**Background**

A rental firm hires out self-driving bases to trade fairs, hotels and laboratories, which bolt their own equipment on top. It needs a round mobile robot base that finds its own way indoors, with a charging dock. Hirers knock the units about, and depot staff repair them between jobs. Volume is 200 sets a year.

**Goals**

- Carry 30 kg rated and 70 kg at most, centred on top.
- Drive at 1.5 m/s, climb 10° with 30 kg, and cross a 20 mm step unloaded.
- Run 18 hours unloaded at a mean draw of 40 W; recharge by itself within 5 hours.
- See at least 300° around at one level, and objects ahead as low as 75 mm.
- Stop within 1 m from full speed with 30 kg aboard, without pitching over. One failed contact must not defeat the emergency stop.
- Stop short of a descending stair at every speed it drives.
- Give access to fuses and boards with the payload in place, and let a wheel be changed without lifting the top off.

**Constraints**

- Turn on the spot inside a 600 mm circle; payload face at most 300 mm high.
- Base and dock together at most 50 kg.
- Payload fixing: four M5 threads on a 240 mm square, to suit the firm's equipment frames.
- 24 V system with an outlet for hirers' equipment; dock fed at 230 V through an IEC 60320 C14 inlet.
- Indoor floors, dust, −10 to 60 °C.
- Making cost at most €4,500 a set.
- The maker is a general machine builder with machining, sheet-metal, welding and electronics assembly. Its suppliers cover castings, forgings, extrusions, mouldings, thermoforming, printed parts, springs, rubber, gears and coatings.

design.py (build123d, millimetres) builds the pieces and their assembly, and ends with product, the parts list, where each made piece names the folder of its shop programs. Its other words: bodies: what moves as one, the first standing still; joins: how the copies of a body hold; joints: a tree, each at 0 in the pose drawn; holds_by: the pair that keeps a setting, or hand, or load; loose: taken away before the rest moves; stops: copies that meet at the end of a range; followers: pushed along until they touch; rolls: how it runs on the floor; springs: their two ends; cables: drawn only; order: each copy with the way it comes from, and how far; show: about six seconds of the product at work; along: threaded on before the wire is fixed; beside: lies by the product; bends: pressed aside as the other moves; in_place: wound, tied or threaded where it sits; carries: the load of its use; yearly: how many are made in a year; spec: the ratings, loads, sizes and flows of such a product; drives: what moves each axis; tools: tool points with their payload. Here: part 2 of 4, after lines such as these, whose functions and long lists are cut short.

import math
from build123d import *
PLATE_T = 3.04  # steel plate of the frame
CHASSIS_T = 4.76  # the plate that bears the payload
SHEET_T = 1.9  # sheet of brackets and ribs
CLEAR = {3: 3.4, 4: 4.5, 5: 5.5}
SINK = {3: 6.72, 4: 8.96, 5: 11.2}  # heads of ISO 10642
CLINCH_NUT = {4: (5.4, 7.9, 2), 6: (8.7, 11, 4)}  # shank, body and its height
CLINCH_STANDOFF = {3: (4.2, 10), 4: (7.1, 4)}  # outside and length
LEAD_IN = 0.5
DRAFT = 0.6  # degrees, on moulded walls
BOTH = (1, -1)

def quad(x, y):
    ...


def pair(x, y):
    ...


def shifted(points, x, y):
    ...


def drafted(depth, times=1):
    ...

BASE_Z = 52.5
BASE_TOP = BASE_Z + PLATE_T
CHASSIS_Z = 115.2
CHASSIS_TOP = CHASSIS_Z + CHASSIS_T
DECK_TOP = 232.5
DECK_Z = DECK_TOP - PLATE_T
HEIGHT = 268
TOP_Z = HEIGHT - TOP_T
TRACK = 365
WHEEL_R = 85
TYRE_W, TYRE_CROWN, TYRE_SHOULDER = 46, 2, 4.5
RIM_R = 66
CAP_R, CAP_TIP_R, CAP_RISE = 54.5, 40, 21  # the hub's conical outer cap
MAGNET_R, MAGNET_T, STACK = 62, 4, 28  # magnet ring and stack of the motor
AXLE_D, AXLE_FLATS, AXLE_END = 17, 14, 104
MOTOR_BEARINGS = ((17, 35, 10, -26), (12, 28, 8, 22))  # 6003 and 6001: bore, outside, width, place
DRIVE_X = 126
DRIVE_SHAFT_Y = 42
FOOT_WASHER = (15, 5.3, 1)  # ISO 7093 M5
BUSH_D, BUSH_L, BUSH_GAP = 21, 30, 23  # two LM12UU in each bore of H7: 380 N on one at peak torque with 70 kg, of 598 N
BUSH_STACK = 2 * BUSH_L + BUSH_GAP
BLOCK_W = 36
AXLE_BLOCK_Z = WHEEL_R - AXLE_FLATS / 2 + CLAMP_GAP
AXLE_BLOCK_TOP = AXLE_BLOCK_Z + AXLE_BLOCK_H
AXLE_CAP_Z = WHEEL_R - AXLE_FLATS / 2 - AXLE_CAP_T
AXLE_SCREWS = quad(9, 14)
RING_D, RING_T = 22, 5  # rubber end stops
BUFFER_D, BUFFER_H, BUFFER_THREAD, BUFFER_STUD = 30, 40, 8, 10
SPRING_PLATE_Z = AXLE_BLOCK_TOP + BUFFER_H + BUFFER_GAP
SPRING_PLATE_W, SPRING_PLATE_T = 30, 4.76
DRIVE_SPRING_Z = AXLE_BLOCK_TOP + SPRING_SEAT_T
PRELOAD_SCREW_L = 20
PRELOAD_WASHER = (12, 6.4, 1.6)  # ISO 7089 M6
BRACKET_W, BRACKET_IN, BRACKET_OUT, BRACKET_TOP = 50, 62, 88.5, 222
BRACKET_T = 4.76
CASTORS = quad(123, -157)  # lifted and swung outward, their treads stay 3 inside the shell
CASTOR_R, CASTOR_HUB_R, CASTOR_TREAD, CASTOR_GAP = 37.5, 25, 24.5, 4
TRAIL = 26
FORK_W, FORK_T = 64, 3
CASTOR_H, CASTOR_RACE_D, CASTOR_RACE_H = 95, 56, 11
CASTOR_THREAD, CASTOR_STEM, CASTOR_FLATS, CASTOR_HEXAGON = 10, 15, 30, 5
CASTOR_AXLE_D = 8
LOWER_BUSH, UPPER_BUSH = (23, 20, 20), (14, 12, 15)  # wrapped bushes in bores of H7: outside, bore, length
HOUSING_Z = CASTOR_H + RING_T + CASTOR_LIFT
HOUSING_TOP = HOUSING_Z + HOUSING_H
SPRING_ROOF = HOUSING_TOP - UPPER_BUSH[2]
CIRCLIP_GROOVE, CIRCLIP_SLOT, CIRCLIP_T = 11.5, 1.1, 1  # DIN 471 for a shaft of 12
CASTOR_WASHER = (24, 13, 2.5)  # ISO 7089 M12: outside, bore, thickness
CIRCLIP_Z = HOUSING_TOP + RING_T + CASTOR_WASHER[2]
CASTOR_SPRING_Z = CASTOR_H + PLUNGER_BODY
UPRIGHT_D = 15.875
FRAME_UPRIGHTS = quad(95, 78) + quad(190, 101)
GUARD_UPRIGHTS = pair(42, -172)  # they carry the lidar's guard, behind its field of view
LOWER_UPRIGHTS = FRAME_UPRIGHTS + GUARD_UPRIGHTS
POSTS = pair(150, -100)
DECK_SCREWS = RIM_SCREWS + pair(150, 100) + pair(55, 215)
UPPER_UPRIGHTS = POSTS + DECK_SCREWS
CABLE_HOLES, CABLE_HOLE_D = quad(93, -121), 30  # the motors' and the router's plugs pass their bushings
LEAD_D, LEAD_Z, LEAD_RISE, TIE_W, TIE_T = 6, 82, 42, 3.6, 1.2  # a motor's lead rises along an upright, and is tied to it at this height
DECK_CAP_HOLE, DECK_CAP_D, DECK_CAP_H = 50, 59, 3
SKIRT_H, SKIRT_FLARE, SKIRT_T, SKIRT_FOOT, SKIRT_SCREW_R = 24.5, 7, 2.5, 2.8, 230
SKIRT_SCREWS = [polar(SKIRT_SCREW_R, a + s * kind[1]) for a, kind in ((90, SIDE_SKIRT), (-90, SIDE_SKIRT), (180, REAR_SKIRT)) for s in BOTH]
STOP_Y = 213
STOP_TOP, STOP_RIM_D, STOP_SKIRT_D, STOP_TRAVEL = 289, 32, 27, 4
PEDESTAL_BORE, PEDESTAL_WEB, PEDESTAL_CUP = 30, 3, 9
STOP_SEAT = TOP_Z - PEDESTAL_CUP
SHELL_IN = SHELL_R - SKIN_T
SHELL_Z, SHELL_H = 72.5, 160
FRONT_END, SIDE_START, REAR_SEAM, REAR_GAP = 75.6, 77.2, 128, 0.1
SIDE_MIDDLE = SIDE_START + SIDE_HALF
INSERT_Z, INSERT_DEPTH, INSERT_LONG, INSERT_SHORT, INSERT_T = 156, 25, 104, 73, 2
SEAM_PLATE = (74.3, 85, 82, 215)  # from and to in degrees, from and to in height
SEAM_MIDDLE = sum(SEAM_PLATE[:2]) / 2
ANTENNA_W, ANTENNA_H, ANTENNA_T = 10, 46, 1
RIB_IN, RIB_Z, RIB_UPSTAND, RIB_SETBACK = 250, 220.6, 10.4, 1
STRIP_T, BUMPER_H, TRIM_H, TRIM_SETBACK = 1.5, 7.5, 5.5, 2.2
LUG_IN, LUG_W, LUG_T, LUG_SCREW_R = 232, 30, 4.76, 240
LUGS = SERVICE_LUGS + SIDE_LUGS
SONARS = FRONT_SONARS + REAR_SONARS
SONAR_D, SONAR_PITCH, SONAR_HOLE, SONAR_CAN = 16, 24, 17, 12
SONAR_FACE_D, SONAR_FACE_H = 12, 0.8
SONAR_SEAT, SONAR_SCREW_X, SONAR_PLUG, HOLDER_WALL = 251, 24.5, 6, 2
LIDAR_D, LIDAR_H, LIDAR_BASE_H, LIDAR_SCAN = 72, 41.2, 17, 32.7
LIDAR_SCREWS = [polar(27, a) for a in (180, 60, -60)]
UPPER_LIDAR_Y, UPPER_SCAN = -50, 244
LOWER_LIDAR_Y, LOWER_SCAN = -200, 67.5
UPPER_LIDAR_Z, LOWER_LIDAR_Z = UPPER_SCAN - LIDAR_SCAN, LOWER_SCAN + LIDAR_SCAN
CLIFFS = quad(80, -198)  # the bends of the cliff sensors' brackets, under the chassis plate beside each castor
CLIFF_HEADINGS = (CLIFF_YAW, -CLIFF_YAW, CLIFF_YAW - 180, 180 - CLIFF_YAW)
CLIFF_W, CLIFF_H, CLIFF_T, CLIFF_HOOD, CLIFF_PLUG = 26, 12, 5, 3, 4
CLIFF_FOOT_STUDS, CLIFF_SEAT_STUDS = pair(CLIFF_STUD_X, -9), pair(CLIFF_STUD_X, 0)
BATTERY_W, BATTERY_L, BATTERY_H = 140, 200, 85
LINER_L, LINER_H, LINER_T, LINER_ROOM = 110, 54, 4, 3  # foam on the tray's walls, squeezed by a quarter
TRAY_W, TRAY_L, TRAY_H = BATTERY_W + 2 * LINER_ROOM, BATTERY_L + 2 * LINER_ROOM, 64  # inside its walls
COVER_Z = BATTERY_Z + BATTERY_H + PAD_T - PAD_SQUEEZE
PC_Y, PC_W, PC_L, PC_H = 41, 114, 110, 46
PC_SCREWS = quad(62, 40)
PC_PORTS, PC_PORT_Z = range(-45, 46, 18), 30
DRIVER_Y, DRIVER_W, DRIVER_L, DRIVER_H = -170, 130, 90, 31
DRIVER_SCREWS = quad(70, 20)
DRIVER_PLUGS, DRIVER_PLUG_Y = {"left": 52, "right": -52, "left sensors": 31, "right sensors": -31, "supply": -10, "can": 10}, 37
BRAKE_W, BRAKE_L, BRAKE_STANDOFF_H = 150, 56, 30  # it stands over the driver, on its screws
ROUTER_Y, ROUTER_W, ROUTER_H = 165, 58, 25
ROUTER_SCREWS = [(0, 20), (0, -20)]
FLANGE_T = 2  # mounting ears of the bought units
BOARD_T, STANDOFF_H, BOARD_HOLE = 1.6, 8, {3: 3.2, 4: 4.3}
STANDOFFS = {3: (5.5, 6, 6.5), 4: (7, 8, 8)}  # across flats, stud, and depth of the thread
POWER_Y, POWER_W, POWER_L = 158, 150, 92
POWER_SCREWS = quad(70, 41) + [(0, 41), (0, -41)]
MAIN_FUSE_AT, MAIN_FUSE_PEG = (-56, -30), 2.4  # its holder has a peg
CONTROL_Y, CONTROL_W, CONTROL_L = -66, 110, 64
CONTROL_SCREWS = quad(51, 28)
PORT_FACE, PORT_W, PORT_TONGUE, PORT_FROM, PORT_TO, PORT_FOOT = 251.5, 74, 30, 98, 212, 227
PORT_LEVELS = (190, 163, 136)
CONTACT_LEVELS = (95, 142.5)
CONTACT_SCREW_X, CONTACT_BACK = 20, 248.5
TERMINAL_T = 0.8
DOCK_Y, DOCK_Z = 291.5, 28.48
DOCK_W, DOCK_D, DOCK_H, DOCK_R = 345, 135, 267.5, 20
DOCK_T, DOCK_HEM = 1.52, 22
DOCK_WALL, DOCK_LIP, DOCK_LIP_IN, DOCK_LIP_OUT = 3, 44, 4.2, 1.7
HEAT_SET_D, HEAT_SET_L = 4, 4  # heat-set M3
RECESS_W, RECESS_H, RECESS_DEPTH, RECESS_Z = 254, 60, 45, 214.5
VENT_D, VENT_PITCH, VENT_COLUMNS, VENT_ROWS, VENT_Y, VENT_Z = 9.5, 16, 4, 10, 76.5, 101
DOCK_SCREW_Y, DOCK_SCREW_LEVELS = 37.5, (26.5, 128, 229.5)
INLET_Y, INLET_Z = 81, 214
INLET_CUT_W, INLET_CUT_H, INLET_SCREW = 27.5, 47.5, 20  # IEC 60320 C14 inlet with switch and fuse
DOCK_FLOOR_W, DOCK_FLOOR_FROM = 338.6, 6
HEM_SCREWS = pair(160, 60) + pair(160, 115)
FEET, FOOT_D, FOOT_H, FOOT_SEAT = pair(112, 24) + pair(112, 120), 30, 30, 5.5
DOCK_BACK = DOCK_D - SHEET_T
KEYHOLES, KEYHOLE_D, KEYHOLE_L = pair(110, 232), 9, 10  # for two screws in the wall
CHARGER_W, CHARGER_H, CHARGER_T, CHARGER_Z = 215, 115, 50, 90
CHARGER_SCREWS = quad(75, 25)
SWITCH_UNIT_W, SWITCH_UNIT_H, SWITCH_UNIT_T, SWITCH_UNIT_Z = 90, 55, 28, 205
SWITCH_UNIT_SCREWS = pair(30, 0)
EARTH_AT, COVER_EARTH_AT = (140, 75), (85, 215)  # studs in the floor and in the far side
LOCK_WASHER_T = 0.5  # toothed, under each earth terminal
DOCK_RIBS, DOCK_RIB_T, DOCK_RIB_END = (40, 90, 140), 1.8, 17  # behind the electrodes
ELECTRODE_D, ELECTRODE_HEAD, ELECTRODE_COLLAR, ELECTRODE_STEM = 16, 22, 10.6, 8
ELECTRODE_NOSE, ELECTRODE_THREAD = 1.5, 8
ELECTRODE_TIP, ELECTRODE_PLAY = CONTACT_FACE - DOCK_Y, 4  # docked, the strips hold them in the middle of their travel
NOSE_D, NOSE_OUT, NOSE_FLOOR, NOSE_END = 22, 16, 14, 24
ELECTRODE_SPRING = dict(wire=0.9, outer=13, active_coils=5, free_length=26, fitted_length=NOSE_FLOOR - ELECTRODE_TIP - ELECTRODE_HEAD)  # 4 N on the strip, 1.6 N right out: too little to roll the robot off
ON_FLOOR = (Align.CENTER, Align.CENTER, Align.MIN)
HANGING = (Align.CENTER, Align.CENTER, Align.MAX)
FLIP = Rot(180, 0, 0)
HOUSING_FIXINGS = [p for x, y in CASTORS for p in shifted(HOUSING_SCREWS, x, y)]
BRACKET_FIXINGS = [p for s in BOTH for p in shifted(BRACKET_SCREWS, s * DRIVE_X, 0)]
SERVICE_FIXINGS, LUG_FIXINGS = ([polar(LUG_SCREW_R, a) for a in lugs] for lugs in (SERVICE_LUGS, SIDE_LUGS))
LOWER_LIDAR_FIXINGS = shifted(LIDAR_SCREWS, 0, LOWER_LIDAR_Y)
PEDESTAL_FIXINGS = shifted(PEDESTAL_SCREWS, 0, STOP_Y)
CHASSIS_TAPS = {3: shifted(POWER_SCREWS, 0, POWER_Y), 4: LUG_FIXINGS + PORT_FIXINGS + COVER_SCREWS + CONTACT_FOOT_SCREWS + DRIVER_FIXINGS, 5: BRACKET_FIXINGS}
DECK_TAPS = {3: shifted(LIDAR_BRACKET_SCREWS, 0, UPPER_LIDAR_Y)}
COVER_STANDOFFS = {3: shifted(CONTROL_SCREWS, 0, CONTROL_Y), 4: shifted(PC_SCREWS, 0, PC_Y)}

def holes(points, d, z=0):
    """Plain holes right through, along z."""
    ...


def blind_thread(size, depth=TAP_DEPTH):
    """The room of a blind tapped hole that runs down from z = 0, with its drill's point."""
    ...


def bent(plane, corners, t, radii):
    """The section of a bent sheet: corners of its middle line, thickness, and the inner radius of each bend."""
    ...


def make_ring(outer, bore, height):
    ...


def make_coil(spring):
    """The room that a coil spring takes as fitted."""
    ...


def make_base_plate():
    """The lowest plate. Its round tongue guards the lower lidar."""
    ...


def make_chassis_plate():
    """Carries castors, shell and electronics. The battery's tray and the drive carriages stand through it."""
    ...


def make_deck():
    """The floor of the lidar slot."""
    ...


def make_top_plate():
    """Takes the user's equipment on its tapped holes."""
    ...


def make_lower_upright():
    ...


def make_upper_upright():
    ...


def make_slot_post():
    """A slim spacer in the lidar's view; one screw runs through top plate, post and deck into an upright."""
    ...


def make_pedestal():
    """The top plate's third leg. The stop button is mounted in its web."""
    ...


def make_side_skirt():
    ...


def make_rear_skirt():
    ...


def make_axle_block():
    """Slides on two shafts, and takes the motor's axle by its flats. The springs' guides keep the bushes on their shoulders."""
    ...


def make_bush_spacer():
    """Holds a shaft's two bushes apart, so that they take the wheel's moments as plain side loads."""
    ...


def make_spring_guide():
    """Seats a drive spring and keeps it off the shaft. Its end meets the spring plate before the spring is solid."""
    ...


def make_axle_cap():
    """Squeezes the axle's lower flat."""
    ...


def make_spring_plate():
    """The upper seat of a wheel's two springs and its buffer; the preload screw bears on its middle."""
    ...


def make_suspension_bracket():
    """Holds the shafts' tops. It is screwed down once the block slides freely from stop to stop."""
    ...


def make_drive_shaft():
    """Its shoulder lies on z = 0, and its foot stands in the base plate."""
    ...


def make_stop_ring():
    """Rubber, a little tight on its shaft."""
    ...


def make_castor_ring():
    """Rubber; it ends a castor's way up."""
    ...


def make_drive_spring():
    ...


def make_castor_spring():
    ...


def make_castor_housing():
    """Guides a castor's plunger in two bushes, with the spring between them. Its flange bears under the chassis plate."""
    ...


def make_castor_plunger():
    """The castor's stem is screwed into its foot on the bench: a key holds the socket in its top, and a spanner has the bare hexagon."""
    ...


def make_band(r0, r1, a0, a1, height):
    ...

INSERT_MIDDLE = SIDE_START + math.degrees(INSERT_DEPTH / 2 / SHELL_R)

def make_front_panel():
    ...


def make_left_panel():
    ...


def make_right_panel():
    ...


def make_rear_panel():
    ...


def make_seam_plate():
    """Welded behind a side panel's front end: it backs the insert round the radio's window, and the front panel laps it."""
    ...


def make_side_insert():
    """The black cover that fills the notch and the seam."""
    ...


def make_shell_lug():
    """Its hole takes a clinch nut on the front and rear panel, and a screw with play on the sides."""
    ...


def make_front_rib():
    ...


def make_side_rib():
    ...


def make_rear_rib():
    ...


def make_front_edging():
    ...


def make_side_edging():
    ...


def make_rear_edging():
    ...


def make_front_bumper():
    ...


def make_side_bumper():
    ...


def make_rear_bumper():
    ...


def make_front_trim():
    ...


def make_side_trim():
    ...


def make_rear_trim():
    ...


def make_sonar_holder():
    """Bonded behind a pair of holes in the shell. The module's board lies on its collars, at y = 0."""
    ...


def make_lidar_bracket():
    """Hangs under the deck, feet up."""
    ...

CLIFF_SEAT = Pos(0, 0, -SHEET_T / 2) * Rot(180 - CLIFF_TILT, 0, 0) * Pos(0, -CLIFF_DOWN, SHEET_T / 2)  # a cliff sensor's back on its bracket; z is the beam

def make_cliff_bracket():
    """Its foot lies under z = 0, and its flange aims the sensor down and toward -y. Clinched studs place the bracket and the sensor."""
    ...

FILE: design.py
def make_board(width, length, screws, size=3):
    with BuildPart() as board:
        Box(width, length, BOARD_T, align=ON_FLOOR)
        holes(screws, BOARD_HOLE[size])
    return board.part


def make_power_board():
    with BuildPart() as board:
        add(make_board(POWER_W, POWER_L, POWER_SCREWS))
        holes([MAIN_FUSE_AT], MAIN_FUSE_PEG)
    return board.part


def make_brake_board():
    return make_board(BRAKE_W, BRAKE_L, DRIVER_SCREWS, 4)


def make_controller_board():
    return make_board(CONTROL_W, CONTROL_L, CONTROL_SCREWS)


# ================================================================ dock
def dock_body(inset, front, depth):
    """The dock's rounded box, so far inside its skin, from y = front to y = depth."""
    with BuildPart() as body:
        with Locations((0, front, 0)):
            Box(DOCK_W - 2 * inset, DOCK_D, DOCK_H - inset, align=(Align.CENTER, Align.MIN, Align.MIN))
        fillet([e for e in body.edges() if e.center().Z > 1 and e.center().Y < front + DOCK_D - 1], DOCK_R - inset)
        split(bisect_by=Plane.XZ.offset(-depth), keep=Keep.TOP)
    return body.part


def dock_section(inset, y, floor):
    """The dock's outline at depth y, so far inside its skin, from the height of floor upward."""
    with BuildSketch(Plane(origin=(0, y, floor), x_dir=(-1, 0, 0), z_dir=(0, 1, 0))) as section:
        Rectangle(DOCK_W - 2 * inset, DOCK_H - inset - floor, align=(Align.CENTER, Align.MIN))
        fillet(section.vertices().group_by(Axis.Y)[-1], DOCK_R - inset)
    return section.sketch


def recess(grown):
    """The V that the upper lidar steers by, grown by a wall."""
    slope = RECESS_DEPTH / (RECESS_W / 2)
    tip, half = RECESS_DEPTH + grown * math.hypot(1, slope), RECESS_H / 2 + grown
    with BuildPart() as room:
        with BuildSketch(Plane.XY.offset(RECESS_Z)):
            Polygon((-tip / slope, 0), (tip / slope, 0), (0, tip), align=None)
        extrude(amount=half, both=True)
        with BuildSketch(Plane.YZ.shift_origin((0, 0, RECESS_Z))):
            Polygon((0, half), (0, -half), (tip, drafted(tip, 2) - half), (tip, half - drafted(tip, 2)), align=None)
        extrude(amount=DOCK_W, both=True, mode=Mode.INTERSECT)
    return room.part


NOSES = [Pos(0, 0, z - DOCK_Z) * Rot(-90, 0, 0) for z in CONTACT_LEVELS]


def electrode_way():
    """The bore for an electrode's head and spring, and the guide of its stem."""
    head, stem = ELECTRODE_D / 2 + 0.25, ELECTRODE_STEM / 2 + 0.2
    return make_turned((0, -NOSE_OUT), (head + drafted(NOSE_OUT + NOSE_FLOOR), -NOSE_OUT), (head, NOSE_FLOOR), (stem + drafted(NOSE_END - NOSE_FLOOR), NOSE_FLOOR), (stem, NOSE_END), (0, NOSE_END))


def make_dock_front(drilled=True):
    """The rounded face with the V, the guides of both electrodes between three ribs, and a lip that the cover is screwed to."""
    inside_from, step = DOCK_WALL + DOCK_R - DOCK_LIP_IN, NOSE_FLOOR + DOCK_WALL
    nose, guide = NOSE_D / 2, ELECTRODE_STEM / 2 + DOCK_WALL
    with BuildPart() as front:
        add(dock_body(0, 0, DOCK_R))
        extrude(dock_section(DOCK_LIP_OUT, DOCK_R, DOCK_T + SHEET_T + 1), amount=DOCK_LIP - DOCK_R, taper=DRAFT)
        add(dock_body(DOCK_LIP_IN, DOCK_WALL, inside_from), mode=Mode.SUBTRACT)
        extrude(dock_section(DOCK_LIP_IN, inside_from, -1), amount=DOCK_LIP, taper=-DRAFT, mode=Mode.SUBTRACT)
        with BuildSketch(Plane.YZ):  # draft of the open underside
            Polygon((DOCK_WALL, 0), (DOCK_R, 0), (DOCK_R, drafted(DOCK_R)), align=None)
        extrude(amount=DOCK_W, both=True, mode=Mode.SUBTRACT)
        with BuildSketch(Plane(origin=(0, DOCK_WALL, 0), x_dir=(-1, 0, 0), z_dir=(0, 1, 0))):
            with Locations(*[(0, z) for z in DOCK_RIBS]):
                Rectangle(DOCK_W - 2 * DOCK_R - 2, DOCK_RIB_T)
        extrude(amount=DOCK_RIB_END - DOCK_WALL, taper=DRAFT)
        add(recess(DOCK_WALL))
        add(recess(0), mode=Mode.SUBTRACT)
        with BuildSketch(Plane(origin=(0, DOCK_R / 2 + 1, 0), x_dir=(-1, 0, 0), z_dir=(0, 1, 0))):  # pads for the threaded inserts
            with Locations(*[p for z in DOCK_SCREW_LEVELS for p in pair(DOCK_W / 2 - DOCK_LIP_IN - 0.3, z)]):
                Rectangle(3, 10)
        extrude(amount=DOCK_LIP - DOCK_R / 2 - 1, taper=DRAFT)
        for s in BOTH * drilled:
            with BuildSketch(Plane.YZ.offset(s * DOCK_W / 2)):
                with Locations(*[(DOCK_SCREW_Y, z) for z in DOCK_SCREW_LEVELS]):
                    Circle(HEAT_SET_D / 2)
            extrude(amount=-s * 10, mode=Mode.SUBTRACT)
        with Locations(*NOSES):
            add(make_turned((0, -NOSE_OUT), (nose, -NOSE_OUT), (nose + drafted(NOSE_OUT, 2), 0), (nose, DOCK_WALL), (nose - drafted(NOSE_FLOOR, 2), step),
                            (guide + drafted(NOSE_END - step, 2), step), (guide, NOSE_END), (0, NOSE_END)))
            add(electrode_way(), mode=Mode.SUBTRACT)
    return front.part


def make_dock_cover():
    """Top and both sides in one sheet, with hems that slide under the chassis."""
    half = [(DOCK_W / 2 - DOCK_HEM, DOCK_T / 2), (DOCK_W / 2 - DOCK_T / 2, DOCK_T / 2), (DOCK_W / 2 - DOCK_T / 2, DOCK_H - DOCK_T / 2)]
    with BuildPart() as cover:
        section = bent(Plane.XZ.offset(-DOCK_R), half + [(-x, z) for x, z in half[::-1]], DOCK_T, [DOCK_T, DOCK_R - DOCK_T, DOCK_R - DOCK_T, DOCK_T])
        extrude(section, amount=DOCK_D - DOCK_R, dir=(0, 1, 0))
        with BuildSketch(Plane.YZ):  # on the far side too
            with Locations((VENT_Y, VENT_Z)):
                with GridLocations(VENT_PITCH, VENT_PITCH, VENT_COLUMNS, VENT_ROWS):
                    Circle(VENT_D / 2)
            with Locations(*[(DOCK_SCREW_Y, z) for z in DOCK_SCREW_LEVELS]):
                Circle(CLEAR[3] / 2)
        extrude(amount=DOCK_W, both=True, mode=Mode.SUBTRACT)
        with BuildSketch(Plane.YZ):
            with Locations((INLET_Y, INLET_Z)):
                RectangleRounded(INLET_CUT_H, INLET_CUT_W, 2)
                with Locations((0, INLET_SCREW), (0, -INLET_SCREW)):
                    Circle(CLEAR[3] / 2)
        extrude(amount=DOCK_W, mode=Mode.SUBTRACT)
        with BuildSketch(Plane.YZ):
            with Locations(COVER_EARTH_AT):
                Circle(2)
        extrude(amount=-DOCK_W, mode=Mode.SUBTRACT)
        with Locations(*HEM_SCREWS):
            Cylinder(CLEAR[4] / 2, 4 * DOCK_T, mode=Mode.SUBTRACT)
    return cover.part


DOCK_BACK_SCREWS = shifted(CHARGER_SCREWS, 0, CHARGER_Z) + shifted(SWITCH_UNIT_SCREWS, 0, SWITCH_UNIT_Z)


def make_dock_chassis():
    """Floor and back in one sheet."""
    with BuildPart() as chassis:
        section = bent(Plane.YZ, [(DOCK_FLOOR_FROM, DOCK_T + SHEET_T / 2), (DOCK_D - SHEET_T / 2, DOCK_T + SHEET_T / 2), (DOCK_D - SHEET_T / 2, DOCK_H - DOCK_T - 0.5)], SHEET_T, [SHEET_T])
        extrude(section, amount=DOCK_FLOOR_W / 2, both=True)
        fillet(chassis.edges().filter_by(Axis.Y).group_by(Axis.Z)[-1], DOCK_R - 2)
        chamfer(chassis.edges().filter_by(Axis.Z).group_by(Axis.Y)[0], DOCK_R)
        with BuildSketch(Plane.XZ.offset(-DOCK_D)):
            with Locations(*DOCK_BACK_SCREWS):
                Circle(CLEAR[4] / 2)
            with Locations(*KEYHOLES):
                Circle(KEYHOLE_D / 2)
                SlotCenterPoint((0, KEYHOLE_L / 2), (0, KEYHOLE_L), CLEAR[4])
        extrude(amount=SHEET_T, mode=Mode.SUBTRACT)
        holes(FEET + HEM_SCREWS, CLINCH_NUT[4][0])
        holes([EARTH_AT], 4)
    return chassis.part


ELECTRODE_L = NOSE_END - ELECTRODE_TIP + ELECTRODE_PLAY
ELECTRODE_SHOULDER = NOSE_FLOOR - ELECTRODE_TIP - ELECTRODE_PLAY


def make_electrode():
    """A brass plunger: its tip lies on z = 0, its collar guides the spring and ends the stroke."""
    with BuildPart() as electrode:
        Cylinder(ELECTRODE_D / 2, ELECTRODE_HEAD, align=ON_FLOOR)
        chamfer(electrode.edges().group_by(Axis.Z)[0], ELECTRODE_NOSE)
        Cylinder(ELECTRODE_COLLAR / 2, ELECTRODE_SHOULDER, align=ON_FLOOR)
        Cylinder(ELECTRODE_STEM / 2, ELECTRODE_L, align=ON_FLOOR)
        chamfer(electrode.edges().group_by(Axis.Z)[-1], LEAD_IN)
        with Locations((0, 0, ELECTRODE_L)):
            add(blind_thread(4, ELECTRODE_THREAD), mode=Mode.SUBTRACT)
    return electrode.part


def make_electrode_spring():
    return make_coil(ELECTRODE_SPRING)


# ================================================================ bought units
def make_turned(*corners):
    """A body of revolution about z, from the corners (radius, height) of its half section."""
    with BuildPart() as body:
        with BuildSketch(Plane.XZ):
            Polygon(*corners, align=None)
        revolve(axis=Axis.Z)
    return body.part


# The hub motor's parts lie along z, which points outward from the middle of the tyre.
def make_motor_axle():
    end, flats_to = AXLE_END - TRACK / 2, DRIVE_X + BLOCK_W / 2 - TRACK / 2
    bore, _, width, place = MOTOR_BEARINGS[1]
    with BuildPart() as axle:
        add(make_turned((4, end), (AXLE_D / 2, end), (AXLE_D / 2, place), (bore / 2, place), (bore / 2, place + width), (0, place + width), (0, 0), (4, 0)))
        with Locations(*[(s * (AXLE_FLATS / 2 + 2), 0, end) for s in BOTH]):
            Box(4, AXLE_D, flats_to - end, align=ON_FLOOR, mode=Mode.SUBTRACT)
    return axle.part


def make_motor_stator():
    outer = MAGNET_R - MAGNET_T - 0.5
    with BuildPart() as stator:
        with BuildSketch():
            Circle(outer)
            Circle(outer - 22, mode=Mode.SUBTRACT)
            with PolarLocations(outer - 8, 27):
                Rectangle(17, 4, mode=Mode.SUBTRACT)
        extrude(amount=STACK / 2, both=True)
        Cylinder(outer - 22, 4)
        Cylinder(AXLE_D / 2 + 5, STACK)
        Hole(AXLE_D / 2)
    return stator.part


def make_motor_windings():
    """The coils' ends on one side of the stack."""
    return make_ring(2 * (MAGNET_R - MAGNET_T - 3), 2 * (MAGNET_R - MAGNET_T - 18), 5)


def make_motor_encoder():
    return make_ring(60, AXLE_D, BOARD_T)


def make_motor_magnets():
    return make_ring(2 * MAGNET_R, 2 * (MAGNET_R - MAGNET_T), STACK)


def make_motor_hub():
    side, tip = TYRE_W / 2, TYRE_W / 2 + CAP_RISE
    _, outside, width, place = MOTOR_BEARINGS[1]
    return make_turned((MAGNET_R, -side), (RIM_R, -side), (RIM_R, side), (CAP_R, side), (CAP_TIP_R, tip), (0, tip), (0, tip - 3), (outside / 2 - 2, tip - 3), (outside / 2 - 2, place + width),
                       (outside / 2, place + width), (outside / 2, place), (outside / 2 + 4, place), (outside / 2 + 4, tip - 3), (CAP_TIP_R - 1.5, tip - 3), (CAP_R - 2, side - 3), (MAGNET_R, side - 3))


def make_motor_cover():
    _, outside, width, place = MOTOR_BEARINGS[0]
    return make_turned((outside / 2, place), (RIM_R, place), (RIM_R, -TYRE_W / 2), (outside / 2 + 4, -TYRE_W / 2), (outside / 2 + 4, place + width), (outside / 2, place + width))


def make_tyre():
    side, edge = TYRE_W / 2, WHEEL_R - TYRE_CROWN
    with BuildPart() as tyre:
        with BuildSketch(Plane.XZ) as section:
            with BuildLine():
                Polyline((edge, side), (RIM_R, side), (RIM_R, -side), (edge, -side))
                ThreePointArc((edge, -side), (WHEEL_R, 0), (edge, side))
            make_face()
            fillet(section.vertices().group_by(Axis.X)[-1], TYRE_SHOULDER)
        revolve(axis=Axis.Z)
    return tyre.part


def make_castor_stem():
    """The swivel's upper race and its stem; z = 0 bears on the plunger."""
    with BuildPart() as stem:
        Cylinder(CASTOR_THREAD / 2, CASTOR_STEM, align=ON_FLOOR)
        with BuildSketch():
            RegularPolygon(CASTOR_FLATS / 2, 6, major_radius=False)
        extrude(amount=-CASTOR_HEXAGON)
        with Locations((0, 0, -CASTOR_HEXAGON)):
            Cylinder(CASTOR_RACE_D / 2, CASTOR_RACE_H - CASTOR_HEXAGON - 0.2, align=HANGING)
            Cylinder(7, CASTOR_RACE_H + FORK_T - CASTOR_HEXAGON + 0.2, align=HANGING)
        with Locations((0, 0, -CASTOR_RACE_H - FORK_T - 0.2)):
            Cylinder(11, 2, align=HANGING)
    return stem.part


def make_castor_fork():
    """With its axle bolt; the swivel's axis is z, and z = 0 is the floor."""
    top = CASTOR_H - CASTOR_RACE_H
    with BuildPart() as fork:
        with BuildSketch(Plane.YZ):
            Polygon((-CASTOR_RACE_D / 2, top), (-CASTOR_RACE_D / 2, top - FORK_T), (-10, 73), (TRAIL - 4, CASTOR_R - 10), (TRAIL + 9, CASTOR_R - 10), (TRAIL + 7, top), align=None)
        extrude(amount=FORK_W / 2, both=True)
        with Locations((0, 0, top - FORK_T)):
            Box(FORK_W - 2 * FORK_T, 4 * CASTOR_R, top, align=HANGING, mode=Mode.SUBTRACT)
        Hole(7.1)
        with BuildSketch():  # each cheek falls away ahead of its crease
            for s in BOTH:
                Polygon((s * FORK_W / 2, TRAIL - 15), (s * FORK_W / 2, -CASTOR_RACE_D / 2), (s * (FORK_W - FORK_T) / 2, -CASTOR_RACE_D / 2), align=None)
        extrude(amount=top, mode=Mode.SUBTRACT)
        with BuildSketch(Plane.YZ):
            with Locations((TRAIL, CASTOR_R)):
                Circle(CASTOR_AXLE_D / 2)
        extrude(amount=FORK_W / 2, both=True)
        for s in BOTH:
            with BuildSketch(Plane.YZ.offset(s * FORK_W / 2)):
                with Locations((TRAIL, CASTOR_R)):
                    RegularPolygon(6.5, 6, major_radius=False)
            extrude(amount=s * 5.3)
    return fork.part


def make_castor_hub():
    """Both wheels' hubs with their bearings, along z."""
    side, bore = CASTOR_GAP / 2 + CASTOR_TREAD, CASTOR_AXLE_D / 2 + 0.05
    half = [(bore, FORK_W / 2 - FORK_T - 0.3), (7, FORK_W / 2 - FORK_T - 0.3), (7, side), (CASTOR_HUB_R, side), (CASTOR_HUB_R, CASTOR_GAP / 2), (7, CASTOR_GAP / 2)]
    return make_turned(*half, *[(r, -z) for r, z in half[::-1]])


def make_castor_tread():
    with BuildPart() as tread:
        Cylinder(CASTOR_R, CASTOR_TREAD)
        fillet(tread.edges().filter_by(GeomType.CIRCLE), 3)
        Hole(CASTOR_HUB_R)
    return tread.part


def make_ball_bush():
    with BuildPart() as bush:
        Cylinder(BUSH_D / 2, BUSH_L, align=ON_FLOOR)
        chamfer(bush.edges().filter_by(GeomType.CIRCLE), LEAD_IN)
        Hole(6)
    return bush.part


def make_buffer():
    stud, r = BUFFER_THREAD / 2, BUFFER_D / 2
    return make_turned((0, -BUFFER_STUD), (stud, -BUFFER_STUD), (stud, 0), (r, 0), (r, BUFFER_H - 3), (r - 3, BUFFER_H), (0, BUFFER_H))


def make_circlip():
    """Sprung into its groove, with its gap toward -y."""
    r, lug, gap = CIRCLIP_GROOVE / 2, 3.3, 3.3
    with BuildPart() as clip:
        with BuildSketch():
            with Locations((0, 0.4)):
                Circle(r + 1.4)
            with Locations((0, -r / 2)):
                Rectangle(gap + 2 * lug, r + lug, align=(Align.CENTER, Align.MAX))
            Circle(r + lug, mode=Mode.INTERSECT)
            Circle(r, mode=Mode.SUBTRACT)
            Rectangle(gap, r + 2 * lug, align=(Align.CENTER, Align.MAX), mode=Mode.SUBTRACT)
            with Locations(*pair((gap + lug) / 2, -6.6)):
                Circle(0.85, mode=Mode.SUBTRACT)
        extrude(amount=CIRCLIP_T)
    return clip.part


def make_lidar_base():
    with BuildPart() as base:
        Cylinder(LIDAR_D / 2, LIDAR_BASE_H, align=ON_FLOOR)
        Cylinder(10, LIDAR_BASE_H + 6, align=ON_FLOOR)  # motor and bearing
        with Locations((0, LIDAR_D / 2, 8)):
            Box(12, 4, 6)  # socket
        with Locations(*LIDAR_SCREWS):
            Cylinder(1.5, 8, align=ON_FLOOR, mode=Mode.SUBTRACT)
    return base.part


def make_lidar_head():
    with BuildPart() as head:
        with Locations((0, 0, LIDAR_H)):
            Cylinder(LIDAR_D / 2 - 0.25, LIDAR_H - LIDAR_BASE_H - 0.2, align=HANGING)
        chamfer(head.edges().group_by(Axis.Z)[-1], 3)
        Cylinder(10.05, LIDAR_BASE_H + 6.2, align=ON_FLOOR, mode=Mode.SUBTRACT)
        with BuildSketch(Plane.XZ.offset(25)):  # laser and lens
            with Locations((-14, LIDAR_SCAN), (21, LIDAR_SCAN)):
                Circle(5)
        extrude(amount=LIDAR_D / 4, mode=Mode.SUBTRACT)
    return head.part


def make_sonar():
    """The board's face lies on y = 0, and the transducers look toward -y."""
    with BuildPart() as sonar:
        with BuildSketch(Plane.XZ):
            RectangleRounded(56, 20, 2)
            with Locations(*pair(SONAR_SCREW_X, 0)):
                Circle(1.2, mode=Mode.SUBTRACT)
        extrude(amount=-BOARD_T)
        with BuildSketch(Plane.XZ):
            with Locations(*pair(SONAR_PITCH / 2, 0)):
                Circle(SONAR_D / 2)
        extrude(amount=SONAR_CAN)
        chamfer(sonar.faces().group_by(Axis.Y)[0].edges(), 0.6)
        with BuildSketch(Plane.XZ.offset(SONAR_CAN)):
            with Locations(*pair(SONAR_PITCH / 2, 0)):
                Circle(SONAR_FACE_D / 2)
        extrude(amount=SONAR_FACE_H, taper=20)
        with Locations((0, BOARD_T, 4)):
            Box(12, SONAR_PLUG, 6, align=(Align.CENTER, Align.MIN, Align.CENTER))
    return sonar.part


def make_cliff_sensor():
    """Its back lies on z = 0, it looks along z, and its socket opens toward -y."""
    with BuildPart() as sensor:
        with BuildSketch():
            RectangleRounded(CLIFF_W, CLIFF_H, 2)
        extrude(amount=CLIFF_T)
        with BuildSketch(Plane.XY.offset(CLIFF_T)):  # hood round the two lenses
            RectangleRounded(8, 6, 1)
            with Locations(*pair(1.8, 0)):
                Circle(1.3, mode=Mode.SUBTRACT)
        extrude(amount=CLIFF_HOOD)
        with Locations((0, -CLIFF_H / 2, CLIFF_T / 2)):  # socket
            Box(6, CLIFF_PLUG, 3.5, align=(Align.CENTER, Align.MAX, Align.CENTER))
        holes(CLIFF_SEAT_STUDS, CLEAR[3])
    return sensor.part


def make_stop_body():
    """A 16 mm stop button's barrel; z = 0 seats on the pedestal's web."""
    return make_turned((0, -9.5), (8, -9.5), (8, 0), (10, 0), (10, 5), (6.65, 5), (6.65, -1), (0, -1))


def make_stop_head():
    top, foot = STOP_TOP - STOP_SEAT, PEDESTAL_CUP + 0.5
    with BuildPart() as head:
        with BuildSketch(Plane.XZ) as section:
            Polygon((0, STOP_TRAVEL - 1), (6.55, STOP_TRAVEL - 1), (6.55, foot), (STOP_SKIRT_D / 2, foot), (STOP_SKIRT_D / 2, foot + 7), (STOP_SKIRT_D / 2 - 0.4, foot + 7.5), (STOP_SKIRT_D / 2, foot + 8),
                    (STOP_SKIRT_D / 2 + 1, top - 5), (STOP_RIM_D / 2, top - 4),
                    (STOP_RIM_D / 2, top), (STOP_RIM_D / 2 - 3, top), (STOP_RIM_D / 2 - 6, top - 2.5), (0, top - 3), align=None)
            fillet(section.vertices().group_by(Axis.X)[-1], 1.5)
        revolve(axis=Axis.Z)
    return head.part


def make_stop_contacts():
    with BuildPart() as contacts:
        with BuildSketch(Plane.XY.offset(-9.5)):
            RectangleRounded(18, 18, 2)
        extrude(amount=-18.5)
        with Locations(*[(x, y, -28) for x, y in quad(4.4, 6.5)]):
            Box(2.8, 0.5, 6, align=HANGING)
    return contacts.part


def make_panel_nut():
    with BuildPart() as nut:
        with BuildSketch():
            RegularPolygon(9.5, 6, major_radius=False)
        extrude(amount=-3)
        Hole(8)
    return nut.part


def make_power_button():
    return make_turned((0, -22), (6.5, -22), (6.5, -14), (8, -14), (8, 0), (9.5, 0), (9, 2), (6.2, 2), (6.2, 1), (6, 1), (6, 2.2), (0, 2.2))


def make_round_socket(contacts):
    """A push-pull socket with sunk contacts and a key slot; z = 0 seats on the panel's face. Its plug latches inside it, and is worked by a sleeve that stands outside the shell."""
    with BuildPart() as socket:
        add(make_turned((0, -14), (6.5, -14), (6.5, -9), (8, -9), (8, 0), (9.5, 0), (9.5, 2), (8.5, 3), (6.6, 3), (6.6, -6), (5, -6), (5, 1), (0, 1)))
        with Locations((0, 0, 1)):
            with PolarLocations(3.2, contacts):
                Hole(0.8, 7)
        with Locations((0, 6.6, -3)):
            Box(2.2, 1.2, 8, align=ON_FLOOR, mode=Mode.SUBTRACT)
    return socket.part


def make_usb_socket():
    with BuildPart() as socket:
        add(make_turned((0, -18), (8, -18), (8, 0), (9.5, 0), (9.5, 2), (0, 2)))
        with Locations((0, 0, 2)):
            Box(12.5, 5.1, 9, align=HANGING, mode=Mode.SUBTRACT)  # USB type A
    return socket.part


def make_battery():
    with BuildPart() as battery:
        Box(BATTERY_W, BATTERY_L, BATTERY_H, align=ON_FLOOR)
        fillet(battery.edges().filter_by(Axis.Z), 5)
        with Locations(*[(x, y, BATTERY_H) for x, y in pair(52, 0)]):  # lifting straps, lying flat
            Box(20, BATTERY_L - 40, 1.5, align=ON_FLOOR)
    return battery.part


def make_unit(width, length, height, screws):
    """A box with mounting ears."""
    with BuildPart() as unit:
        Box(width, length, height, align=ON_FLOOR)
        fillet(unit.edges().filter_by(Axis.Z), 3)
        with BuildSketch():
            RectangleRounded(max(2 * max(x for x, _ in screws) + 10, width - 10), max(2 * max(y for _, y in screws) + 10, length - 10), 2)
        extrude(amount=FLANGE_T)
        holes(screws, CLEAR[4])
    return unit.part


def make_computer():
    with BuildPart() as computer:
        add(make_unit(PC_W, PC_L, PC_H, PC_SCREWS))
        with Locations((0, 0, PC_H)):  # cooling fins
            with GridLocations(7, 0, 15, 1):
                Box(4, PC_L, 8, align=HANGING, mode=Mode.SUBTRACT)
        with Locations(*[(x, s * PC_L / 2, PC_PORT_Z) for x in PC_PORTS for s in BOTH]):  # supply, Ethernet, USB and serial sockets
            Box(14, 2, 11)
    return computer.part


def make_servo_driver():
    with BuildPart() as driver:
        add(make_unit(DRIVER_W, DRIVER_L, DRIVER_H - 6, DRIVER_SCREWS))
        with Locations(*[(x, DRIVER_PLUG_Y, 0) for x in DRIVER_PLUGS.values()]):
            Box(18, 14, DRIVER_H, align=ON_FLOOR)
    return driver.part


def make_router():
    with BuildPart() as router:
        Box(ROUTER_W, ROUTER_W, ROUTER_H, align=ON_FLOOR)
        fillet(router.edges().filter_by(Axis.Z), 3)
        with Locations(*ROUTER_SCREWS):
            Cylinder(1.5, 6, align=ON_FLOOR, mode=Mode.SUBTRACT)
    return router.part


def make_antenna():
    """A flat strip that follows the insert's inside."""
    half = math.degrees(ANTENNA_W / 2 / SHELL_IN)
    return make_band(SHELL_IN - ANTENNA_T, SHELL_IN, -half, half, ANTENNA_H)


def make_standoff(length, size=3):
    flats, stud, depth = STANDOFFS[size]
    with BuildPart() as standoff:
        with BuildSketch():
            RegularPolygon(flats / 2, 6, major_radius=False)
        extrude(amount=length)
        Cylinder(size / 2, stud, align=HANGING)
        with Locations((0, 0, length)):
            Hole(size / 2, depth)
    return standoff.part

def make_cable_grommet():
    r = CABLE_HOLE_D / 2
    return make_turned((r - 2.5, -2), (r, -2), (r + 0.8, 0), (r, 0), (r, CHASSIS_T), (r + 2.5, CHASSIS_T), (r + 2.5, CHASSIS_T + 2), (r - 2.5, CHASSIS_T + 2))


def make_cable_tie():
    """Drawn round an upright on the z axis and the lead that lies beside it toward -x."""
    with BuildPart() as tie:
        for grown, mode in ((TIE_T, Mode.ADD), (0, Mode.SUBTRACT)):
            with BuildSketch():
                Circle(UPRIGHT_D / 2 + grown)
                with Locations((-(UPRIGHT_D + LEAD_D) / 2, 0)):
                    Circle(LEAD_D / 2 + grown)
                make_hull()
            extrude(amount=TIE_W / 2, both=True, mode=mode)
        with Locations((UPRIGHT_D / 2, 0, 0)):
            Box(4.6, 6.4, 6.2, align=(Align.MIN, Align.CENTER, Align.CENTER))
    return tie.part


def make_deck_cap():
    r, barb = DECK_CAP_HOLE / 2 - 0.1, -PLATE_T - 0.2
    with BuildPart() as cap:
        add(make_turned((r - 1.4, -9), (r - 0.5, -9), (r + 0.5, barb), (r, barb), (r, 0), (DECK_CAP_D / 2, 0), (DECK_CAP_D / 2 - 1, DECK_CAP_H), (0, DECK_CAP_H), (0, 1), (r - 1.4, 1)))
        with PolarLocations(r, 8):  # slots between its fingers
            Box(6, 4, 9, align=HANGING, mode=Mode.SUBTRACT)
    return cap.part


def make_ring_terminal():
    with BuildPart() as terminal:
        Cylinder(4, TERMINAL_T, align=ON_FLOOR)
        Box(4, 9, TERMINAL_T, align=(Align.CENTER, Align.MIN, Align.MIN))
        with Locations((0, 12, 2.3)):
            Cylinder(2.3, 8, rotation=(90, 0, 0))
        Hole(2.15)
    return terminal.part


def make_mains_inlet():
    """The flange's back lies on z = 0; the screws lie along x, the switch toward +y."""
    with BuildPart() as inlet:
        with BuildSketch():
            RectangleRounded(31, 51.5, 2)
            with Locations(*pair(INLET_SCREW, 0)):
                Circle(5)
            make_hull()
        extrude(amount=3)
        with BuildSketch():
            RectangleRounded(INLET_CUT_W - 0.4, INLET_CUT_H - 0.4, 2.3)
        extrude(amount=-24)
        with BuildSketch(Plane.XY.offset(3)):
            Polygon((-12.3, -21.8), (12.3, -21.8), (12.3, -10.2), (7.3, -5.2), (-7.3, -5.2), (-12.3, -10.2), align=None)
        extrude(amount=-16.5, mode=Mode.SUBTRACT)
        pins = [(-7, -15.5), (7, -15.5), (0, -11.5)]
        with Locations(*[(x, y, -14) for x, y in pins]):
            Box(2, 4, 15.5, align=ON_FLOOR)
        with Locations(*[(x, y, -24) for x, y in pins + pair(4, 14)]):
            Box(0.8, 4.8, 8, align=HANGING)
        with Locations((0, 0.3, 3)):
            Box(24, 8, 2, align=ON_FLOOR)  # fuse drawer
        with Locations((0, 15, 3)):
            Box(24, 16, 7, align=ON_FLOOR)  # rocker under its guard
        holes(pair(INLET_SCREW, 0), CLEAR[3])
    return inlet.part


def make_wall_unit(width, height, depth, screws):
    """A box that is screwed to the dock's back: z = 0 lies on the wall."""
    with BuildPart() as unit:
        Box(width, height, depth, align=ON_FLOOR)
        with Locations(*screws):
            Cylinder(2, 6, align=ON_FLOOR, mode=Mode.SUBTRACT)
        with Locations(*[(s * width / 2, 0, depth / 2) for s in BOTH]):  # terminal strips
            Box(12, 40, 14)
    return unit.part


def make_dock_foot():
    return make_turned((2.25, 0), (FOOT_D / 2, 0), (FOOT_D / 2 - 1.5, 1.5 - FOOT_H), (FOOT_D / 2 - 3, -FOOT_H), (5, -FOOT_H), (5, -FOOT_SEAT), (2.25, -FOOT_SEAT))


def make_screw(size, length, head):
    """A screw whose shank points to -z: "button", "pan", "sunk", or "set" with no head."""
    with BuildPart() as screw:
        Cylinder(size / 2, length, align=HANGING)
        chamfer(screw.edges().group_by(Axis.Z)[0], 0.12 * size)
        top = {"button": 0.55, "pan": 0.8, "sunk": 0, "set": 0}[head] * size
        if head == "sunk":
            Cone(size / 2, SINK[size] / 2, (SINK[size] - size) / 2, align=HANGING)
        elif top:
            with BuildSketch(Plane.XZ):
                with BuildLine():
                    Polyline((0.39 * size, top), (0, top), (0, 0), (0.95 * size, 0), (0.95 * size, top - 0.47 * size))
                    RadiusArc((0.39 * size, top), (0.95 * size, top - 0.47 * size), size)
                make_face()
            revolve(axis=Axis.Z)
        with BuildSketch(Plane.XY.offset(top)):
            if head == "pan":
                Rectangle(0.75 * size, 0.2 * size)
                Rectangle(0.2 * size, 0.75 * size)
            else:
                RegularPolygon((0.25 if head == "set" else 0.31) * size, 6, major_radius=False)
        extrude(amount=-0.36 * size, mode=Mode.SUBTRACT)
    return screw.part


def make_threaded_insert():
    return make_turned((1.5, 0), (1.5, -HEAT_SET_L), (HEAT_SET_D / 2, -HEAT_SET_L), (HEAT_SET_D / 2, 0))


def make_clinch_nut(size):
    shank, body, height = CLINCH_NUT[size]
    return make_turned((size / 2, -0.9), (shank / 2, -0.9), (shank / 2, 0), (body / 2, 0), (body / 2, height), (size / 2, height))


def make_clinch_standoff(size):
    outside, length = CLINCH_STANDOFF[size]
    return make_ring(outside, size, length)


def make_clinch_stud(size, length):
    r, tip = size / 2, 0.12 * size
    return make_turned((0, 0), (r, 0), (r, length - tip), (r - tip, length), (0, length))


def make_nut(size, flats, height):
    with BuildPart() as nut:
        with BuildSketch():
            RegularPolygon(flats / 2, 6, major_radius=False)
        extrude(amount=height)
        Hole(size / 2)
    return nut.part


def make_nylon_insert_nut():
    with BuildPart() as nut:
        add(make_nut(3, 5.5, 2.4))
        add(make_turned((1.5, 2.4), (2.6, 2.4), (2.2, 4), (1.5, 4)))
    return nut.part


# ================================================================ places
def at(points, z, turn=Rot()):
    return [Pos(x, y, z) * turn for x, y in points]


def around(a):
    return Rot(0, 0, a)


TO_FRONT, TO_REAR, TO_LEFT = Rot(90, 0, 0), Rot(-90, 0, 0), Rot(0, 90, 0)  # where they turn a piece's z
SIDES = [around(0), around(180)]
MOTORS = [side * Pos(TRACK / 2, 0, WHEEL_R) * TO_LEFT for side in SIDES]
DRIVE_AXES = pair(DRIVE_X, 0)
DRIVE_GUIDES = [(x, s * DRIVE_SHAFT_Y) for x, _ in DRIVE_AXES for s in BOTH]
CASTOR_AXLES = at(shifted(CASTORS, 0, TRAIL), CASTOR_R, TO_LEFT)
LIDARS = [Pos(0, UPPER_LIDAR_Y, UPPER_LIDAR_Z), Pos(0, LOWER_LIDAR_Y, LOWER_LIDAR_Z) * Rot(0, 180, 0)]
SONAR_PLACES = [around(a) * Pos(0, -SONAR_SEAT, z) for a, z in SONARS]
CLIFF_BRACKETS = [Pos(x, y, CHASSIS_Z) * around(a) for (x, y), a in zip(CLIFFS, CLIFF_HEADINGS)]
CLIFF_PLACES = [bracket * CLIFF_SEAT for bracket in CLIFF_BRACKETS]
PORTS = [around(s * REAR_SEAM) * Pos(0, -PORT_FACE, z) * TO_FRONT for s in BOTH for z in PORT_LEVELS]
SIDE_PLACES = [around(s * SIDE_MIDDLE) for s in BOTH]
SIDE_RIBS = [around(s * (SIDE_MIDDLE + RIB_SETBACK / 2)) for s in BOTH]
POWER_Z, CONTROL_Z, BRAKE_Z = CHASSIS_TOP + STANDOFF_H, COVER_Z + CLINCH_STANDOFF[3][1], CHASSIS_TOP + FLANGE_T + BRAKE_STANDOFF_H
LINERS = [around(a) * Pos(inside / 2, 0, BASE_TOP + TRAY_H - LINER_H / 2 - 2) * Rot(0, -90, 0) for a, inside in zip(range(0, 360, 90), 2 * (TRAY_W, TRAY_L))]
TIES = [Pos(*upright, LEAD_Z) * side for upright, side in zip(FRAME_UPRIGHTS[3:1:-1], SIDES)]
ANTENNAS = [around(s * SEAM_MIDDLE) * Pos(0, 0, INSERT_Z - ANTENNA_H / 2) for s in BOTH]
BOARD_SCREWS = at(CHASSIS_TAPS[3], POWER_Z + BOARD_T) + at(COVER_STANDOFFS[3], CONTROL_Z + BOARD_T)
CONTACT_SEATS = [Pos(s * CONTACT_SCREW_X, CONTACT_BACK, z) * TO_FRONT for s in BOTH for z in CONTACT_LEVELS]
CONTACT_TERMINALS = [seat * around(a) for seat, a in zip(CONTACT_SEATS, (-90, 0))]
DOCK = Pos(0, DOCK_Y, DOCK_Z)
DOCK_FLOOR = DOCK_T + SHEET_T
ELECTRODES = [Pos(0, DOCK_Y + ELECTRODE_TIP, z) * TO_REAR for z in CONTACT_LEVELS]
EARTH_SEATS = [DOCK * Pos(*EARTH_AT, DOCK_FLOOR), DOCK * Pos(DOCK_T - DOCK_W / 2, *COVER_EARTH_AT) * TO_LEFT * around(90)]
DOCK_TERMINALS = [place * Pos(0, 0, ELECTRODE_L + 1) * around(90) for place in ELECTRODES] + [seat * Pos(0, 0, LOCK_WASHER_T) for seat in EARTH_SEATS]
DOCK_SIDE_SCREWS = [DOCK * Pos(s * DOCK_W / 2, DOCK_SCREW_Y, z) * Rot(0, s * 90, 0) for s in BOTH for z in DOCK_SCREW_LEVELS]
INLET = DOCK * Pos(DOCK_W / 2, INLET_Y, INLET_Z) * TO_LEFT
CHARGER, SWITCH_UNIT = (DOCK * Pos(0, DOCK_BACK, z) * TO_FRONT for z in (CHARGER_Z, SWITCH_UNIT_Z))

if __name__ == "__main__":
    m3x6, m4x6, m4x8, m4x10, m5x10, m5x12 = (make_screw(d, length, "button") for d, length in ((3, 6), (4, 6), (4, 8), (4, 10), (5, 10), (5, 12)))

    def copies_of(piece, places):
        return [place * piece for place in places]

    assembly = Compound(children=[
        # frame
        Pos(0, 0, BASE_Z) * make_base_plate(),  # Base plate-1
        Pos(0, 0, CHASSIS_Z) * make_chassis_plate(),  # Chassis plate-1
        Pos(0, 0, DECK_Z) * make_deck(),  # Deck-1
        Pos(0, 0, TOP_Z) * make_top_plate(),  # Top plate-1
        *copies_of(make_lower_upright(), at(LOWER_UPRIGHTS, BASE_TOP)),  # Lower upright
        *copies_of(make_upper_upright(), at(UPPER_UPRIGHTS, CHASSIS_TOP)),  # Upper upright
        *copies_of(make_slot_post(), at(POSTS, DECK_TOP)),  # Slot post
        Pos(0, STOP_Y, DECK_TOP) * make_pedestal(),  # Pedestal-1
        *copies_of(make_side_skirt(), [around(s * 90) * Pos(0, 0, BASE_TOP) for s in BOTH]),  # Side skirt
        around(180) * Pos(0, 0, BASE_TOP) * make_rear_skirt(),  # Rear skirt-1
        *copies_of(make_deck_cap(), at(DRIVE_AXES, DECK_TOP)),  # Deck cap
        *copies_of(make_cable_grommet(), at(CABLE_HOLES, CHASSIS_Z)),  # Cable grommet
        *copies_of(make_cable_tie(), TIES),  # Cable tie
        *copies_of(m5x12, at(LOWER_UPRIGHTS, BASE_Z, FLIP) + at(DRIVE_GUIDES, BASE_Z - FOOT_WASHER[2], FLIP)),  # Base screw
        *copies_of(make_ring(*FOOT_WASHER), at(DRIVE_GUIDES, BASE_Z, FLIP)),  # Shaft washer
        *copies_of(m5x12, at(FRAME_UPRIGHTS, CHASSIS_TOP)),  # Chassis screw
        *copies_of(make_screw(5, 12, "sunk"), at(GUARD_UPRIGHTS, CHASSIS_TOP)),  # Guard screw
        *copies_of(m5x12, at(UPPER_UPRIGHTS, CHASSIS_Z, FLIP)),  # Upright screw
        *copies_of(m5x12, at(DECK_SCREWS[:1], DECK_TOP)),  # Nose screw
        *copies_of(m5x12, at(DECK_SCREWS[1:], DECK_TOP)),  # Deck screw
        *copies_of(make_screw(5, 45, "sunk"), at(POSTS, HEIGHT)),  # Post screw
        *copies_of(make_screw(4, 10, "sunk"), at(PEDESTAL_FIXINGS, HEIGHT)),  # Top screw
        *copies_of(m4x8, at(PEDESTAL_FIXINGS, DECK_Z, FLIP)),  # Pedestal screw
        *copies_of(m3x6, at(SKIRT_SCREWS, BASE_TOP + SKIRT_FOOT)),  # Skirt screw
        # drives
        *copies_of(make_motor_axle(), MOTORS),  # Hub motor axle
        *copies_of(make_motor_stator(), MOTORS),  # Hub motor stator
        *copies_of(make_motor_windings(), [m * turn * Pos(0, 0, STACK / 2) for m in MOTORS for turn in (Rot(), FLIP)]),  # Hub motor winding
        *copies_of(make_motor_encoder(), [m * Pos(0, 0, STACK / 2) for m in MOTORS]),  # Hub motor encoder
        *copies_of(make_ring(*MOTOR_BEARINGS[0][1::-1], MOTOR_BEARINGS[0][2]), [m * Pos(0, 0, MOTOR_BEARINGS[0][3]) for m in MOTORS]),  # Hub motor inner bearing
        *copies_of(make_ring(*MOTOR_BEARINGS[1][1::-1], MOTOR_BEARINGS[1][2]), [m * Pos(0, 0, MOTOR_BEARINGS[1][3]) for m in MOTORS]),  # Hub motor outer bearing
        *copies_of(make_motor_magnets(), [m * Pos(0, 0, -STACK / 2) for m in MOTORS]),  # Hub motor rotor
        *copies_of(make_motor_hub(), MOTORS),  # Hub motor shell
        *copies_of(make_motor_cover(), MOTORS),  # Hub motor cover
        *copies_of(make_tyre(), MOTORS),  # Drive tyre
        *copies_of(make_axle_block(), at(DRIVE_AXES, AXLE_BLOCK_Z)),  # Axle block
        *copies_of(make_axle_cap(), at(DRIVE_AXES, AXLE_CAP_Z)),  # Axle cap
        *copies_of(make_screw(5, 16, "sunk"), [p for x, y in DRIVE_AXES for p in at(shifted(AXLE_SCREWS, x, y), AXLE_CAP_Z, FLIP)]),  # Cap screw
        *copies_of(make_ball_bush(), at(DRIVE_GUIDES, AXLE_BLOCK_TOP - BUSH_STACK) + at(DRIVE_GUIDES, AXLE_BLOCK_TOP - BUSH_L)),  # Drive bush
        *copies_of(make_bush_spacer(), at(DRIVE_GUIDES, AXLE_BLOCK_TOP - BUSH_L - BUSH_GAP)),  # Bush spacer
        *copies_of(make_spring_guide(), at(DRIVE_GUIDES, AXLE_BLOCK_TOP)),  # Spring guide
        *copies_of(make_buffer(), at(DRIVE_AXES, AXLE_BLOCK_TOP)),  # Bump buffer
        *copies_of(make_drive_shaft(), at(DRIVE_GUIDES, BASE_TOP)),  # Drive shaft
        *copies_of(make_drive_spring(), at(DRIVE_GUIDES, DRIVE_SPRING_Z)),  # Drive spring
        *copies_of(make_spring_plate(), at(DRIVE_AXES, SPRING_PLATE_Z)),  # Spring plate
        *copies_of(make_suspension_bracket(), at(DRIVE_AXES, CHASSIS_TOP)),  # Suspension bracket
        *copies_of(m5x10, at(BRACKET_FIXINGS, CHASSIS_TOP + BRACKET_T)),  # Bracket screw
        *copies_of(make_clinch_nut(6), at(DRIVE_AXES, BRACKET_TOP - BRACKET_T, FLIP)),  # Preload clinch nut
        *copies_of(make_screw(6, PRELOAD_SCREW_L, "set"), at(DRIVE_AXES, SPRING_PLATE_Z + SPRING_PLATE_T + PRELOAD_SCREW_L)),  # Preload screw
        *copies_of(make_ring(*PRELOAD_WASHER), at(DRIVE_AXES, BRACKET_TOP)),  # Preload washer
        *copies_of(make_nut(6, 10, 3), at(DRIVE_AXES, BRACKET_TOP + PRELOAD_WASHER[2])),  # Lock nut
        *copies_of(make_stop_ring(), at(DRIVE_GUIDES, BASE_TOP) + at(CASTORS, HOUSING_TOP)),  # Stop ring
        # castors
        *copies_of(make_castor_stem(), at(CASTORS, CASTOR_H)),  # Castor stem
        *copies_of(make_castor_fork(), at(CASTORS, 0)),  # Castor fork
        *copies_of(make_castor_hub(), CASTOR_AXLES),  # Castor hub
        *copies_of(make_castor_tread(), [p * Pos(0, 0, s * (CASTOR_GAP + CASTOR_TREAD) / 2) for p in CASTOR_AXLES for s in BOTH]),  # Castor tyre
        *copies_of(make_castor_plunger(), at(CASTORS, CASTOR_H)),  # Castor plunger
        *copies_of(make_castor_ring(), at(CASTORS, CASTOR_H)),  # Castor ring
        *copies_of(make_castor_spring(), at(CASTORS, CASTOR_SPRING_Z)),  # Castor spring
        *copies_of(make_castor_housing(), at(CASTORS, HOUSING_Z)),  # Castor housing
        *copies_of(make_ring(*LOWER_BUSH), at(CASTORS, HOUSING_Z)),  # Castor lower bush
        *copies_of(make_ring(*UPPER_BUSH), at(CASTORS, SPRING_ROOF)),  # Castor upper bush
        *copies_of(make_ring(*CASTOR_WASHER), at(CASTORS, HOUSING_TOP + RING_T)),  # Castor washer
        *copies_of(make_circlip(), at(CASTORS, CIRCLIP_Z)),  # Castor circlip
        *copies_of(m5x12, at(HOUSING_FIXINGS, CHASSIS_TOP)),  # Housing screw
        # shell
        Pos(0, 0, SHELL_Z) * make_front_panel(),  # Front panel-1
        Pos(0, 0, SHELL_Z) * make_left_panel(),  # Left panel-1
        Pos(0, 0, SHELL_Z) * make_right_panel(),  # Right panel-1
        Pos(0, 0, SHELL_Z) * make_rear_panel(),  # Rear panel-1
        *copies_of(make_seam_plate(), [around(s * SEAM_MIDDLE) * Pos(0, 0, SEAM_PLATE[2]) for s in BOTH]),  # Seam plate
        *copies_of(make_side_insert(), [around(s * INSERT_MIDDLE) * Pos(0, 0, INSERT_Z) * Rot(0, 90 - s * 90, 0) for s in BOTH]),  # Side insert
        *copies_of(make_antenna(), ANTENNAS),  # Antenna
        *copies_of(make_shell_lug(), [around(a) * Pos(0, 0, CHASSIS_TOP) for a in LUGS]),  # Shell lug
        *copies_of(m4x10, at(LUG_FIXINGS, CHASSIS_TOP + LUG_T)),  # Lug screw
        *copies_of(make_clinch_nut(4), at(SERVICE_FIXINGS, CHASSIS_TOP + LUG_T)),  # Lug clinch nut
        *copies_of(make_screw(4, 12, "button"), at(SERVICE_FIXINGS, CHASSIS_Z, FLIP)),  # Service screw
        Pos(0, 0, RIB_Z) * make_front_rib(),  # Front rib-1
        *copies_of(make_side_rib(), [p * Pos(0, 0, RIB_Z) for p in SIDE_RIBS]),  # Side rib
        around(180) * Pos(0, 0, RIB_Z) * make_rear_rib(),  # Rear rib-1
        Pos(0, 0, RIB_Z + SHEET_T) * make_front_edging(),  # Front edging-1
        *copies_of(make_side_edging(), [p * Pos(0, 0, RIB_Z + SHEET_T) for p in SIDE_RIBS]),  # Side edging
        around(180) * Pos(0, 0, RIB_Z + SHEET_T) * make_rear_edging(),  # Rear edging-1
        Pos(0, 0, SHELL_Z) * make_front_bumper(),  # Front bumper strip-1
        *copies_of(make_side_bumper(), [p * Pos(0, 0, SHELL_Z) for p in SIDE_PLACES]),  # Side bumper strip
        around(180) * Pos(0, 0, SHELL_Z) * make_rear_bumper(),  # Rear bumper strip-1
        Pos(0, 0, SHELL_Z + BUMPER_H) * make_front_trim(),  # Front trim strip-1
        *copies_of(make_side_trim(), [p * Pos(0, 0, SHELL_Z + BUMPER_H) for p in SIDE_PLACES]),  # Side trim strip
        around(180) * Pos(0, 0, SHELL_Z + BUMPER_H) * make_rear_trim(),  # Rear trim strip-1
        # sensors and stop button
        *copies_of(make_sonar_holder(), SONAR_PLACES),  # Sonar holder
        *copies_of(make_sonar(), SONAR_PLACES),  # Sonar module
        *copies_of(make_screw(2.2, 6.5, "pan"), [p * Pos(s * SONAR_SCREW_X, BOARD_T, 0) * TO_REAR for p in SONAR_PLACES for s in BOTH]),  # Sonar screw
        *copies_of(make_lidar_base(), LIDARS),  # Lidar base
        *copies_of(make_lidar_head(), LIDARS),  # Lidar head
        Pos(0, UPPER_LIDAR_Y, DECK_Z) * Rot(0, 180, 0) * make_lidar_bracket(),  # Lidar bracket-1
        *copies_of(make_screw(3, 5, "button"), at(DECK_TAPS[3], DECK_Z - SHEET_T, FLIP)),  # Hanger screw
        *copies_of(m3x6, at(shifted(LIDAR_SCREWS, 0, UPPER_LIDAR_Y), UPPER_LIDAR_Z - SHEET_T, FLIP)),  # Upper lidar screw
        *copies_of(make_standoff(CHASSIS_Z - LOWER_LIDAR_Z), at(LOWER_LIDAR_FIXINGS, LOWER_LIDAR_Z)),  # Lidar standoff
        *copies_of(make_screw(3, 10, "sunk"), at(LOWER_LIDAR_FIXINGS, CHASSIS_TOP)),  # Lower lidar screw
        *copies_of(make_cliff_bracket(), CLIFF_BRACKETS),  # Cliff sensor bracket
